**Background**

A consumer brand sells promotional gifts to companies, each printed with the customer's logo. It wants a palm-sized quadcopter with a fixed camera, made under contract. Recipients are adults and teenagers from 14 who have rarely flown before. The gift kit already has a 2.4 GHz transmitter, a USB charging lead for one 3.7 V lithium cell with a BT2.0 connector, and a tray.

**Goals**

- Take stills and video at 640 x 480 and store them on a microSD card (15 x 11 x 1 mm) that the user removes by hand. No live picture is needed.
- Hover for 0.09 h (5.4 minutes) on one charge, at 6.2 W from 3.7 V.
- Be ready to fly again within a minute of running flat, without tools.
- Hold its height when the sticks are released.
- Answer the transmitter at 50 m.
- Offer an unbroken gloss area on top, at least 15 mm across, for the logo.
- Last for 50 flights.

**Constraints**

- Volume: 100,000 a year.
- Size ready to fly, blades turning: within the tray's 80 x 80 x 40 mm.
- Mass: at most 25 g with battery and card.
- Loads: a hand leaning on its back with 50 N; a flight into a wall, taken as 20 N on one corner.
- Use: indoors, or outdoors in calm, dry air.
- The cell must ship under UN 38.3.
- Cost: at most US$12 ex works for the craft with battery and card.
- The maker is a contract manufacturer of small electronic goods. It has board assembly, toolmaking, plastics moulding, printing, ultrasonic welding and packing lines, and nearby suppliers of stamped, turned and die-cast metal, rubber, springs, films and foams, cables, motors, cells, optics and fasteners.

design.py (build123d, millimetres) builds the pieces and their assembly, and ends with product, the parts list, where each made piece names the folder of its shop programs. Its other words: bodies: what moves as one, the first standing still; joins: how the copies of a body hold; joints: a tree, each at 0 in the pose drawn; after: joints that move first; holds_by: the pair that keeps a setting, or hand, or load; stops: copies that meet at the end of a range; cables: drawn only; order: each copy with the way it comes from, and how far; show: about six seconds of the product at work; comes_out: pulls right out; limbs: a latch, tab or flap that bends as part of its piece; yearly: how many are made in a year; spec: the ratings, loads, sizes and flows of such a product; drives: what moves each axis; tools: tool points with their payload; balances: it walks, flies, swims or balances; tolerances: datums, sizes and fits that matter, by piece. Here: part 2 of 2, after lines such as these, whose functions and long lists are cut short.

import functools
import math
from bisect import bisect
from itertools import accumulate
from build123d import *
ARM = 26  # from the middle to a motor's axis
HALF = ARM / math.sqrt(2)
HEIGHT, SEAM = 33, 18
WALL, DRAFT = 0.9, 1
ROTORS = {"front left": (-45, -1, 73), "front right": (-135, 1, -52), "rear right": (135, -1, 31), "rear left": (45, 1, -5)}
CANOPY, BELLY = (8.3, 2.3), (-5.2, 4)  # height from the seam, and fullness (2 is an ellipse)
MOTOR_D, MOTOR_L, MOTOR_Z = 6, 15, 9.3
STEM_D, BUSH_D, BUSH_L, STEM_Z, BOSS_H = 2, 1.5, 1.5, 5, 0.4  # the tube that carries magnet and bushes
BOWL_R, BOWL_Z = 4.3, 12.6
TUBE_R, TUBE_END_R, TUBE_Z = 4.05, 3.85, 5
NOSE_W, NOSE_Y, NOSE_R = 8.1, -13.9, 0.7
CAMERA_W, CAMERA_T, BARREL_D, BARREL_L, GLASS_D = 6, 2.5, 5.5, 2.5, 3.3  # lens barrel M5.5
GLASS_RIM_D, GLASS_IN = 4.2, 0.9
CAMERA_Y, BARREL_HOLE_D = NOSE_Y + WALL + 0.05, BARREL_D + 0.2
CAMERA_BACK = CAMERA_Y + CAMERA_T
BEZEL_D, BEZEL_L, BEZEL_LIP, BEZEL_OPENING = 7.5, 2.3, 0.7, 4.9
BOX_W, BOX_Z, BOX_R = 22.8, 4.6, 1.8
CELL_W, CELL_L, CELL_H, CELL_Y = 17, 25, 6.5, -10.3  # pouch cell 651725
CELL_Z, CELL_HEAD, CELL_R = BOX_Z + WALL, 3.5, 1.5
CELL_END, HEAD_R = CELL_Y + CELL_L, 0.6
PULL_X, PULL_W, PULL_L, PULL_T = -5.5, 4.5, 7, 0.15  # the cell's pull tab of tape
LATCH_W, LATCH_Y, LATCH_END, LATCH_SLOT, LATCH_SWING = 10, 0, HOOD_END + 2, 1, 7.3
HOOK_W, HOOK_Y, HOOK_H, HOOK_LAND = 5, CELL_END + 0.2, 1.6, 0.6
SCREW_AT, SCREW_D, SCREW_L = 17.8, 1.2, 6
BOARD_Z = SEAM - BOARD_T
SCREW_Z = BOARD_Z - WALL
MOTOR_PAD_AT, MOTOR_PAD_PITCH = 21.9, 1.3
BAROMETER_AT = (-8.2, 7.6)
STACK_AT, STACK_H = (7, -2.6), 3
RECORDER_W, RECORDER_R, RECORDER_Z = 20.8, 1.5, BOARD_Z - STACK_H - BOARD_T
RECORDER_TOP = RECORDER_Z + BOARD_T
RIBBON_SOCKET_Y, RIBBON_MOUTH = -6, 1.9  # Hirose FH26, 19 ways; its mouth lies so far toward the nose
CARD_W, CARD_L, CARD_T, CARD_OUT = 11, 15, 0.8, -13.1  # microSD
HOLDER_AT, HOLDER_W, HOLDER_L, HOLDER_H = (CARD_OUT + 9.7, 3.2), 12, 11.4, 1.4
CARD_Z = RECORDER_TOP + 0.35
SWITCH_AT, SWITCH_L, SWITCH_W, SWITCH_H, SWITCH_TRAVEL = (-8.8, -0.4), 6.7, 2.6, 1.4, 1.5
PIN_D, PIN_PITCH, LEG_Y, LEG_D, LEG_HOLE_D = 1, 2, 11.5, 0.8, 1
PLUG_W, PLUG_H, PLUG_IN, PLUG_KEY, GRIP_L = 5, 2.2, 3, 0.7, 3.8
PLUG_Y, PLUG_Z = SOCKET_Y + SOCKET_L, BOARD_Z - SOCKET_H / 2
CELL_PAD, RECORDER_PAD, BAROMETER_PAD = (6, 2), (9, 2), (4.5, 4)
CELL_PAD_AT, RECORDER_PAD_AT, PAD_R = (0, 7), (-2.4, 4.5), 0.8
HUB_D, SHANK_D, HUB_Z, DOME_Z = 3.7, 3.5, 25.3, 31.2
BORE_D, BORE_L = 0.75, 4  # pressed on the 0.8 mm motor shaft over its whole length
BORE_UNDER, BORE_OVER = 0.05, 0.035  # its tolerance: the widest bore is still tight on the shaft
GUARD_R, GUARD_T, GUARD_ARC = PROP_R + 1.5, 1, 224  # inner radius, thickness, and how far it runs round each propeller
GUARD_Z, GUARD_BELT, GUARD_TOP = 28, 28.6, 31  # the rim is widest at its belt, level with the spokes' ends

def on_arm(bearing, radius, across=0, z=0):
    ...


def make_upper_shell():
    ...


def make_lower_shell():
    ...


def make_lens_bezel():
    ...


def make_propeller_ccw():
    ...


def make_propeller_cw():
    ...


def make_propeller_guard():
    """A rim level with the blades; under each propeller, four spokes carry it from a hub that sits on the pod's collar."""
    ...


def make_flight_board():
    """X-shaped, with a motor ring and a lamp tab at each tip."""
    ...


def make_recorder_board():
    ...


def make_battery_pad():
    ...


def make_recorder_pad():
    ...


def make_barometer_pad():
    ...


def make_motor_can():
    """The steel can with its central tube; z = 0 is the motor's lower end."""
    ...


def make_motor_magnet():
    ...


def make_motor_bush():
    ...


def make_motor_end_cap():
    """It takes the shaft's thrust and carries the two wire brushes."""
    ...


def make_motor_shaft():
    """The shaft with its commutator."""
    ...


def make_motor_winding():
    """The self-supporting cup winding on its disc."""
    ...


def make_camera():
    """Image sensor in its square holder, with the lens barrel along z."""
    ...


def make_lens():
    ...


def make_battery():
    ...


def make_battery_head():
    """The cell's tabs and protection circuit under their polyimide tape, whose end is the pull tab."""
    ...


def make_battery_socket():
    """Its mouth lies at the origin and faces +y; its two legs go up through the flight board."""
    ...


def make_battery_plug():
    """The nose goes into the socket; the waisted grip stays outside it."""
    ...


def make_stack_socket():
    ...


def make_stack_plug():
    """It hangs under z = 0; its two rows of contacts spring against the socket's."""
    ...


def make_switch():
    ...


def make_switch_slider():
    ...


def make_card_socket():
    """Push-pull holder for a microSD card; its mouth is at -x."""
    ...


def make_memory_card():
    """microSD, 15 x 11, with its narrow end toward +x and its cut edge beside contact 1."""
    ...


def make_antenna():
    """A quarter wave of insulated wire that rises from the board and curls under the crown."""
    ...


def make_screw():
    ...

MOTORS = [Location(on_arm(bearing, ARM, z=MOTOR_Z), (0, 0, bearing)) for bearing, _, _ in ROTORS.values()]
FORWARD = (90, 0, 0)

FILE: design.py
if __name__ == "__main__":
    can, magnet, bush, end_cap, shaft, winding = make_motor_can(), make_motor_magnet(), make_motor_bush(), make_motor_end_cap(), make_motor_shaft(), make_motor_winding()
    propeller_cw, propeller_ccw, screw = make_propeller_cw(), make_propeller_ccw(), make_screw()
    assembly = Compound(children=[
        Location() * make_lower_shell(),  # Lower shell-1
        Location() * make_upper_shell(),  # Upper shell-1
        Location((0, NOSE_Y, SEAM), FORWARD) * make_lens_bezel(),  # Lens bezel-1
        *[Location(on_arm(bearing, ARM), (0, 0, rest)) * propeller_cw for bearing, hand, rest in ROTORS.values() if hand < 0],  # Propeller CW
        *[Location(on_arm(bearing, ARM), (0, 0, rest)) * propeller_ccw for bearing, hand, rest in ROTORS.values() if hand > 0],  # Propeller CCW
        Location() * make_propeller_guard(),  # Propeller guard-1
        Location((0, 0, BOARD_Z)) * make_flight_board(),  # Flight board-1
        Location((0, 0, RECORDER_Z)) * make_recorder_board(),  # Recorder board-1
        Location((*CELL_PAD_AT, RECORDER_Z - CELL_PAD[1])) * make_battery_pad(),  # Battery pad-1
        Location((*RECORDER_PAD_AT, RECORDER_TOP + HOLDER_H)) * make_recorder_pad(),  # Recorder pad-1
        Location((*BAROMETER_AT, SEAM)) * make_barometer_pad(),  # Barometer pad-1
        *[place * can for place in MOTORS],  # Motor can
        *[place * magnet for place in MOTORS],  # Motor magnet
        *[place * Location((0, 0, z)) * bush for place in MOTORS for z in (STEM_Z, MOTOR_L + BOSS_H - BUSH_L)],  # Motor bush
        *[place * end_cap for place in MOTORS],  # Motor end cap
        *[place * shaft for place in MOTORS],  # Motor shaft
        *[place * winding for place in MOTORS],  # Motor winding
        Location((0, CAMERA_BACK, SEAM), FORWARD) * make_camera(),  # Camera-1
        Location((0, CAMERA_Y - BARREL_L + GLASS_IN, SEAM), FORWARD) * make_lens(),  # Lens-1
        Location((0, CELL_Y, CELL_Z)) * make_battery(),  # Battery-1
        Location((0, CELL_END - CELL_HEAD, CELL_Z)) * make_battery_head(),  # Battery head-1
        Location((0, PLUG_Y, PLUG_Z)) * make_battery_socket(),  # Battery socket-1
        Location((0, PLUG_Y, PLUG_Z)) * make_battery_plug(),  # Battery plug-1
        Location((*STACK_AT, BOARD_Z)) * make_stack_plug(),  # Stack plug-1
        Location((*STACK_AT, RECORDER_TOP)) * make_stack_socket(),  # Stack socket-1
        Location((*SWITCH_AT, SEAM)) * make_switch(),  # Switch-1
        Location((SWITCH_AT[0], SWITCH_AT[1] + SWITCH_TRAVEL / 2, SEAM)) * make_switch_slider(),  # Switch slider-1
        Location((*HOLDER_AT, RECORDER_TOP)) * make_card_socket(),  # Card socket-1
        Location((CARD_OUT, HOLDER_AT[1], CARD_Z)) * make_memory_card(),  # Memory card-1
        Location((0, 0, SEAM)) * make_antenna(),  # Antenna-1
        *[Location(on_arm(bearing, SCREW_AT, z=SCREW_Z), (180, 0, 0)) * screw for bearing, _, _ in ROTORS.values()],  # Screw
    ])

MOTOR = "coreless brushed motor 6 x 15, 3.7 V 2.8 W, 17000 rpm/V, 1.3 ohm (two of each hand)"
CAMERA = "camera module 640 x 480, GC0308, 2.7 to 3.3 V, with M5.5 lens and 19-way ribbon 11 long"
BATTERY = "lithium polymer cell 651725, 3.7 V 150 mAh 25C, with protection circuit, pull tab, lead and BT2.0 plug"
SWITCH = "right-angle slide switch MK-12C02-G025, SPDT with detent, 2.5 mm lever, 12 V 50 mA"
PROPELLERS = ["Propeller CW-1", "Propeller CCW-1", "Propeller CW-2", "Propeller CCW-2"]
BLACK, GREY = "#0c0c0e gloss plastic", "#48484a plastic"
MOTOR_LEAD_D, BATTERY_LEAD_D, RIBBON_T = 0.5, 0.9, 0.15


def motor_leads(bearing, hand):
    """From the end cap, round a half turn and up the channel to the pads under the arm."""
    up, down, inward = [0, 0, 1], [0, 0, -1], on_arm(bearing, -1)
    lane, bend = ARM - MOTOR_D / 2 - MOTOR_LEAD_D / 2 - 0.1, 1.7
    return [{"d": MOTOR_LEAD_D, "finish": f"{colour} plastic", "through": [
        ["airframe", on_arm(bearing, lane + 2 * bend, side * 0.3, MOTOR_Z), down],
        ["airframe", on_arm(bearing, lane + bend, side * 0.3, MOTOR_Z - bend), inward],
        ["airframe", on_arm(bearing, lane, side * 0.3, MOTOR_Z), up],
        ["airframe", on_arm(bearing, lane, side * 0.3, BOWL_Z + 1), up],
        ["airframe", on_arm(bearing, MOTOR_PAD_AT, side * MOTOR_PAD_PITCH / 2, BOARD_Z), up]]}
        for side, colour in zip((1, -1), ("red", "blue") if hand < 0 else ("white", "black"))]


def battery_lead(side, colour):
    """From a corner of the cell's head, beside the latch, in a loop that lets the plug be drawn."""
    x, corner, back, low = side * PIN_PITCH / 2, -PULL_X + side * PIN_PITCH / 2, PLUG_Y + GRIP_L, CELL_Z + CELL_H / 2
    return {"d": BATTERY_LEAD_D, "finish": f"{colour} rubber", "through": [
        ["battery", [corner, CELL_END, low], [0, 1, 0]],
        ["battery", [corner, back, low], [0, 1, 0]],
        ["battery", [(corner + x) / 2, back + 3.6, (low + PLUG_Z) / 2], [x - corner, 0, PLUG_Z - low]],
        ["battery", [x, back, PLUG_Z], [0, -1, 0]]]}


def ribbon():
    """From the camera's upper edge, down behind it and into the mouth of its socket: 8.5 mm are free."""
    bend, high, low = 0.55, SEAM + CAMERA_W / 2 - 0.4, RECORDER_TOP + 0.3
    lane, back, down = CAMERA_BACK + bend, [0, 1, 0], [0, 0, -1]
    way = [(CAMERA_BACK, high, back), (lane, high - bend, down), (lane, low + bend, down), (lane + bend, low, back), (RIBBON_SOCKET_Y - RIBBON_MOUTH, low, back)]
    return {"d": RIBBON_T, "finish": "#c87a1e plastic", "through": [["airframe", [0, y, z], heading] for y, z, heading in way]}


product = {
    "name": "Nano camera quadcopter",
    "yearly": 100000,
    "pieces": {
        "Lower shell": {"folder": "lower_shell", "material": "ABS", "finish": BLACK},
        "Upper shell": {"folder": "upper_shell", "material": "ABS", "finish": BLACK},
        "Lens bezel": {"folder": "lens_bezel", "material": "ABS", "finish": BLACK},
        "Propeller CW": {"folder": "propeller_cw", "material": "PP", "finish": GREY},
        "Propeller CCW": {"folder": "propeller_ccw", "material": "PP", "finish": GREY},
        "Propeller guard": {"folder": "propeller_guard", "material": "PC", "finish": BLACK},
        "Flight board": {"folder": "flight_board", "material": "FR4", "finish": "blue plastic"},
        "Recorder board": {"folder": "recorder_board", "material": "FR4", "finish": "green plastic"},
        "Battery pad": {"folder": "battery_pad", "material": "foam", "finish": "dark grey foam"},  # microcellular polyurethane; it keeps the cell from rattling, and off the recorder's chip
        "Recorder pad": {"folder": "recorder_pad", "material": "foam", "finish": "dark grey foam"},
        "Barometer pad": {"folder": "barometer_pad", "material": "foam", "finish": "dark grey foam"},
        "Motor can": {"bought": MOTOR, "material": "steel", "finish": "nickel", "grams": 0.64},
        "Motor magnet": {"bought": MOTOR, "material": "steel", "finish": "blackened steel", "grams": 0.7},
        "Motor bush": {"bought": MOTOR, "material": "sintered bronze", "finish": "brass", "grams": 0.01},
        "Motor end cap": {"bought": MOTOR, "material": "PA6", "finish": "white plastic", "grams": 0.06},
        "Motor shaft": {"bought": MOTOR, "material": "stainless steel 420", "finish": "stainless steel", "grams": 0.08},
        "Motor winding": {"bought": MOTOR, "material": "copper", "finish": "copper", "grams": 0.2},
        "Camera": {"bought": CAMERA, "material": "PC", "finish": "#26262a plastic", "grams": 0.25},
        "Lens": {"bought": CAMERA, "material": "glass", "finish": "#8d8fc4 plastic", "grams": 0.02},
        "Battery": {"bought": BATTERY, "finish": "aluminium", "grams": 3.8},
        "Battery head": {"bought": BATTERY, "finish": "#d9a018 plastic", "grams": 0.4},
        "Battery plug": {"bought": BATTERY, "material": "PA6", "finish": "white plastic", "grams": 0.1},
        "Battery socket": {"bought": "flight pack socket BT2.0, right-angle, through-hole, keyed, no lock, 9 A", "material": "PA6", "finish": "white plastic", "grams": 0.15},
        "Stack plug": {"bought": "board-to-board header Hirose DF12E(3.0)-10DP-0.5V, 0.3 A a contact", "material": "PA6", "finish": "#d8cfb8 plastic", "grams": 0.04},
        "Stack socket": {"bought": "board-to-board receptacle Hirose DF12C(3.0)-10DS-0.5V, 0.3 A a contact", "material": "PA6", "finish": "#d8cfb8 plastic", "grams": 0.04},
        "Switch": {"bought": SWITCH, "material": "steel", "finish": "nickel", "grams": 0.08},
        "Switch slider": {"bought": SWITCH, "material": "PA6", "finish": "#b8b8b6 plastic", "grams": 0.02},
        "Card socket": {"bought": "microSD socket, push-pull, 1.4 high", "material": "stainless steel 304", "finish": "stainless steel", "grams": 0.25},
        "Memory card": {"bought": "microSD card 2 GB", "material": "PC", "finish": "black plastic", "grams": 0.25},
        "Antenna": {"bought": "insulated wire 0.5 x 30, quarter-wave antenna for 2.4 GHz", "material": "copper", "finish": "grey plastic", "grams": 0.02},
        "Screw": {"bought": "TAPPING 1.2x6"},
    },
    "tolerances": {name: {"features": [{"at": [0, 0, HUB_Z + BORE_L / 2], "size": [-BORE_UNDER, BORE_OVER]}]} for name in ("Propeller CW", "Propeller CCW")},
    "bodies": {
        "airframe": ["Lower shell-1"],
        **{f"{name} rotor": [f"Motor shaft-{k}", f"Motor winding-{k}", PROPELLERS[k - 1]] for k, name in enumerate(ROTORS, 1)},
        "slider": ["Switch slider-1"],
        "battery": ["Battery-1", "Battery head-1", "Battery plug-1"],
        "card": ["Memory card-1"],
    },
    "joins": [
        ["Upper shell-1", "Lower shell-1", "snap"],
        ["Lens bezel-1", "Camera-1", "glue"],
        ["Propeller guard-1", "Upper shell-1", "glue"],  # on the collars of the four pods
        ["Camera-1", "Upper shell-1", "press"],  # the crush ribs press it on those of the lower shell as the screws draw the shells shut
        ["Switch-1", "Flight board-1", "solder"],
        ["Stack plug-1", "Flight board-1", "solder"],
        ["Stack socket-1", "Recorder board-1", "solder"],
        ["Stack plug-1", "Stack socket-1", "press"],
        ["Battery socket-1", "Flight board-1", "solder"],
        ["Antenna-1", "Flight board-1", "solder"],
        ["Card socket-1", "Recorder board-1", "solder"],
        ["Battery pad-1", "Recorder board-1", "glue"],  # the pads are self-adhesive
        ["Recorder pad-1", "Card socket-1", "glue"],
        ["Barometer pad-1", "Upper shell-1", "glue"],  # open-cell, with its adhesive upward on the crossed ribs: only its dry face lies on the barometer's port
        *[[f"Motor can-{k}", "Flight board-1", "glue"] for k in range(1, 5)],  # a bead of soft silicone, which a worn motor is twisted out of
        *[[f"Motor can-{k}", "Lower shell-1", "press"] for k in range(1, 5)],  # on the crush ribs only; the upper shell's seat keeps it upright, and its lip keeps it in
        *[[PROPELLERS[k - 1], f"Motor shaft-{k}", "press"] for k in range(1, 5)],
    ],
    "joints": [
        # Each motor is built and driven for one direction, that of its axis.
        *[{"name": name, "type": "hinge", "on": "airframe", "moves": f"{name} rotor", "at": on_arm(bearing, ARM, z=MOTOR_Z + MOTOR_L), "axis": [0, 0, hand]} for name, (bearing, hand, _) in ROTORS.items()],
        {"name": "switch", "type": "slide", "on": "airframe", "moves": "slider", "at": [*SWITCH_AT, SEAM + SWITCH_H / 2], "axis": [0, -1, 0], "range": [0, SWITCH_TRAVEL], "holds_by": ["Switch-1", "Switch slider-1"]},
        {"name": "battery", "type": "slide", "on": "airframe", "moves": "battery", "at": [0, 0, CELL_Z + CELL_H / 2], "axis": [0, 1, 0], "range": [0, CELL_L], "after": {"latch": LATCH_SWING}, "comes_out": True, "holds_by": ["Lower shell-1", "Battery head-1"]},
        {"name": "card", "type": "slide", "on": "airframe", "moves": "card", "at": [*HOLDER_AT, CARD_Z], "axis": [-1, 0, 0], "range": [0, CARD_L + 2], "comes_out": True, "holds_by": ["Card socket-1", "Memory card-1"]},
    ],
    # The latch opens with under 2 N and 22 MPa at its root. A crash at 100 g puts 4.2 N on the hook, which sinks by 0.9 of its 1.6 at most.
    "limbs": [{"name": "latch", "of": "Lower shell-1", "box": [[-(LATCH_W + LATCH_SLOT) / 2, LATCH_Y, BOX_Z - 0.5], [(LATCH_W + LATCH_SLOT) / 2, LATCH_END + 0.5, CELL_Z + HOOK_H + 0.3]],
               "at": [0, LATCH_Y, BOX_Z + WALL / 2], "axis": [-1, 0, 0], "range": [0, LATCH_SWING]}],
    "stops": [{"joint": "switch", "at": at, "between": ["Switch slider-1", "Switch-1"]} for at in (0, SWITCH_TRAVEL)],
    # Direct drive, 0.56 mN m/A. Hover takes 29000 rpm, 0.205 mN m and 0.42 A; 3.7 V gives 43000 rpm, 0.45 mN m at 0.84 A, and 50 g of thrust in all. The peak is that of the 0.85 A limit.
    "drives": [{"joint": name, "by": [f"Motor can-{k}", f"Motor shaft-{k}"], "rated": 0.000205, "peak": 0.00045, "speed": 43000 * 6} for k, name in enumerate(ROTORS, 1)],
    "tools": [{"on": "Camera-1", "at": [0, NOSE_Y - BEZEL_L, SEAM], "payload_kg": 0}],  # it carries nothing but its own camera
    "balances": True,
    # Rails: the cell gives 3.7 V, 1.9 A in hover and 3.6 A at most (it bears 3.75), through its protection circuit, two 0.9 mm leads, the 9 A plug and the 5 A fuse F1,
    #   which only a fault of the board can blow. The cell is unplugged and charged outside the craft, from the kit's USB lead.
    #   The slide switch (on toward the nose) works the high-side MOSFET Q5 (12 A), which makes VSW and so cuts motors, logic and recorder at once.
    #   On VSW hang two regulators: 2.5 V, 40 mA for controller, gyro, barometer and radio, and 3.3 V, 180 mA for recorder chip, camera and card.
    #   These need 3.1 V from the cell; the controller eases the throttle to keep 3.2, and when hover no longer leaves that, it ends the recording and lands.
    # Motors: each between VSW and its low-side MOSFET (Q1 to Q4, 5.7 A, with freewheel diodes), by two 0.5 mm leads to pads under its arm.
    #   At rest one would take 2.7 A. So each MOSFET has a 50 milliohm shunt (R31 to R34) on an input of the controller, which reads it in every pulse,
    #   shortens the pulses to a mean of 0.85 A, staggers those of the four motors, and stops them all if one rotor stands for 0.2 s (its winding then has warmed by 8 K).
    # Gyro and barometer lie on the controller's I2C bus, the radio on its SPI bus; the four lamps hang on two of its outputs.
    # Recorder: the board-to-board connector brings VSW, ground and the triggers for stills and video. Camera: a 19-way ribbon to the recorder.
    "cables": [
        *[lead for bearing, hand, _ in ROTORS.values() for lead in motor_leads(bearing, hand)],
        battery_lead(1, "red"),
        battery_lead(-1, "black"),
        ribbon(),
    ],
    "order": [
        {"put": ["Lower shell-1"]},
        # The ribbon is plugged and locked while its socket lies open from above; then one gripper takes the recorder and the other the camera.
        {"group": "recorder", "steps": [
            {"put": ["Recorder board-1"]},
            {"put": ["Card socket-1", "Stack socket-1"], "from": [0, 0, 1], "travel": 5},
            {"put": ["Recorder pad-1"], "from": [0, 0, 1], "travel": 5},
            {"put": ["Battery pad-1"], "from": [0, 0, -1], "travel": 5},
            {"put": ["Camera-1", "Lens-1"], "from": [0, -1, 0], "travel": 12}]},
        {"put": ["@recorder"], "from": [0, 0, 1], "travel": 12},
        # A jig holds the motors at their height, leads inward, while they are glued in the rings and their leads are soldered and tacked along the cans.
        # The unit is then one stiff piece; pressed home by the cans, it plugs into the recorder, which the box's walls and ribs hold under it.
        {"group": "flight unit", "steps": [
            {"put": ["Flight board-1"]},
            {"put": ["Switch-1", "Switch slider-1"], "from": [0, 0, 1], "travel": 5},
            {"put": ["Stack plug-1", "Battery socket-1"], "from": [0, 0, -1], "travel": 8},
            {"put": ["Antenna-1"], "from": [0, 0, 1], "travel": 8},
            *[{"put": [*(f"Motor {part}-{k}" for part in ("can", "magnet", "end cap", "shaft", "winding")), f"Motor bush-{2 * k - 1}", f"Motor bush-{2 * k}"], "from": [0, 0, 1], "travel": 15} for k in range(1, 5)]]},
        {"put": ["@flight unit"], "from": [0, 0, 1], "travel": 18},
        {"group": "canopy", "steps": [
            {"put": ["Upper shell-1"]},
            {"put": ["Barometer pad-1"], "from": [0, 0, -1], "travel": 8},
            {"put": ["Propeller guard-1"], "from": [0, 0, 1], "travel": 8}]},
        {"put": ["@canopy"], "from": [0, 0, 1], "travel": 15},
        {"put": [f"Screw-{k}" for k in range(1, 5)], "from": [0, 0, -1], "travel": 22},
        {"put": ["Lens bezel-1"], "from": [0, -1, 0], "travel": 10},
        {"put": PROPELLERS, "from": [0, 0, 1], "travel": 10},
        {"put": ["Memory card-1"], "from": [-1, 0, 0], "travel": 25},
        {"put": ["Battery-1", "Battery head-1", "Battery plug-1"], "from": [0, 1, 0], "travel": 35},
    ],
    "show": [
        {"move": {"switch": SWITCH_TRAVEL}, "seconds": 0.4},
        {"light": True, "seconds": 0.3},
        {"move": {name: 720 for name in ROTORS}, "seconds": 1.5},
        {"move": {name: 3600 for name in ROTORS}, "seconds": 2, "steady": True},
        {"move": {name: 7200 if hand > 0 else 5400 for name, (_, hand, _) in ROTORS.items()}, "seconds": 1.8, "steady": True},
    ],
    "spec": {"size": [None, None, HEIGHT], "grams": 23, "volts": 3.7, "watts": 6.2, "run_hours": 0.09, "loads": [
        {"on": "Upper shell-1", "newtons": 50, "way": [0, 0, -1], "at": [0, 0, SEAM + CANOPY[0]]},  # a hand leans on it
        {"on": "Propeller guard-1", "newtons": 20, "way": [0, 1, 0], "at": [HALF, -HALF - GUARD_R - GUARD_T, GUARD_BELT]},  # it flies into a wall
        {"on": "Lower shell-1", "newtons": 20, "way": [0, 1, 0], "at": [HALF, -HALF - TUBE_END_R, TUBE_Z + 1]}]},  # or into a low edge under the guard, at about 90 times its weight
}
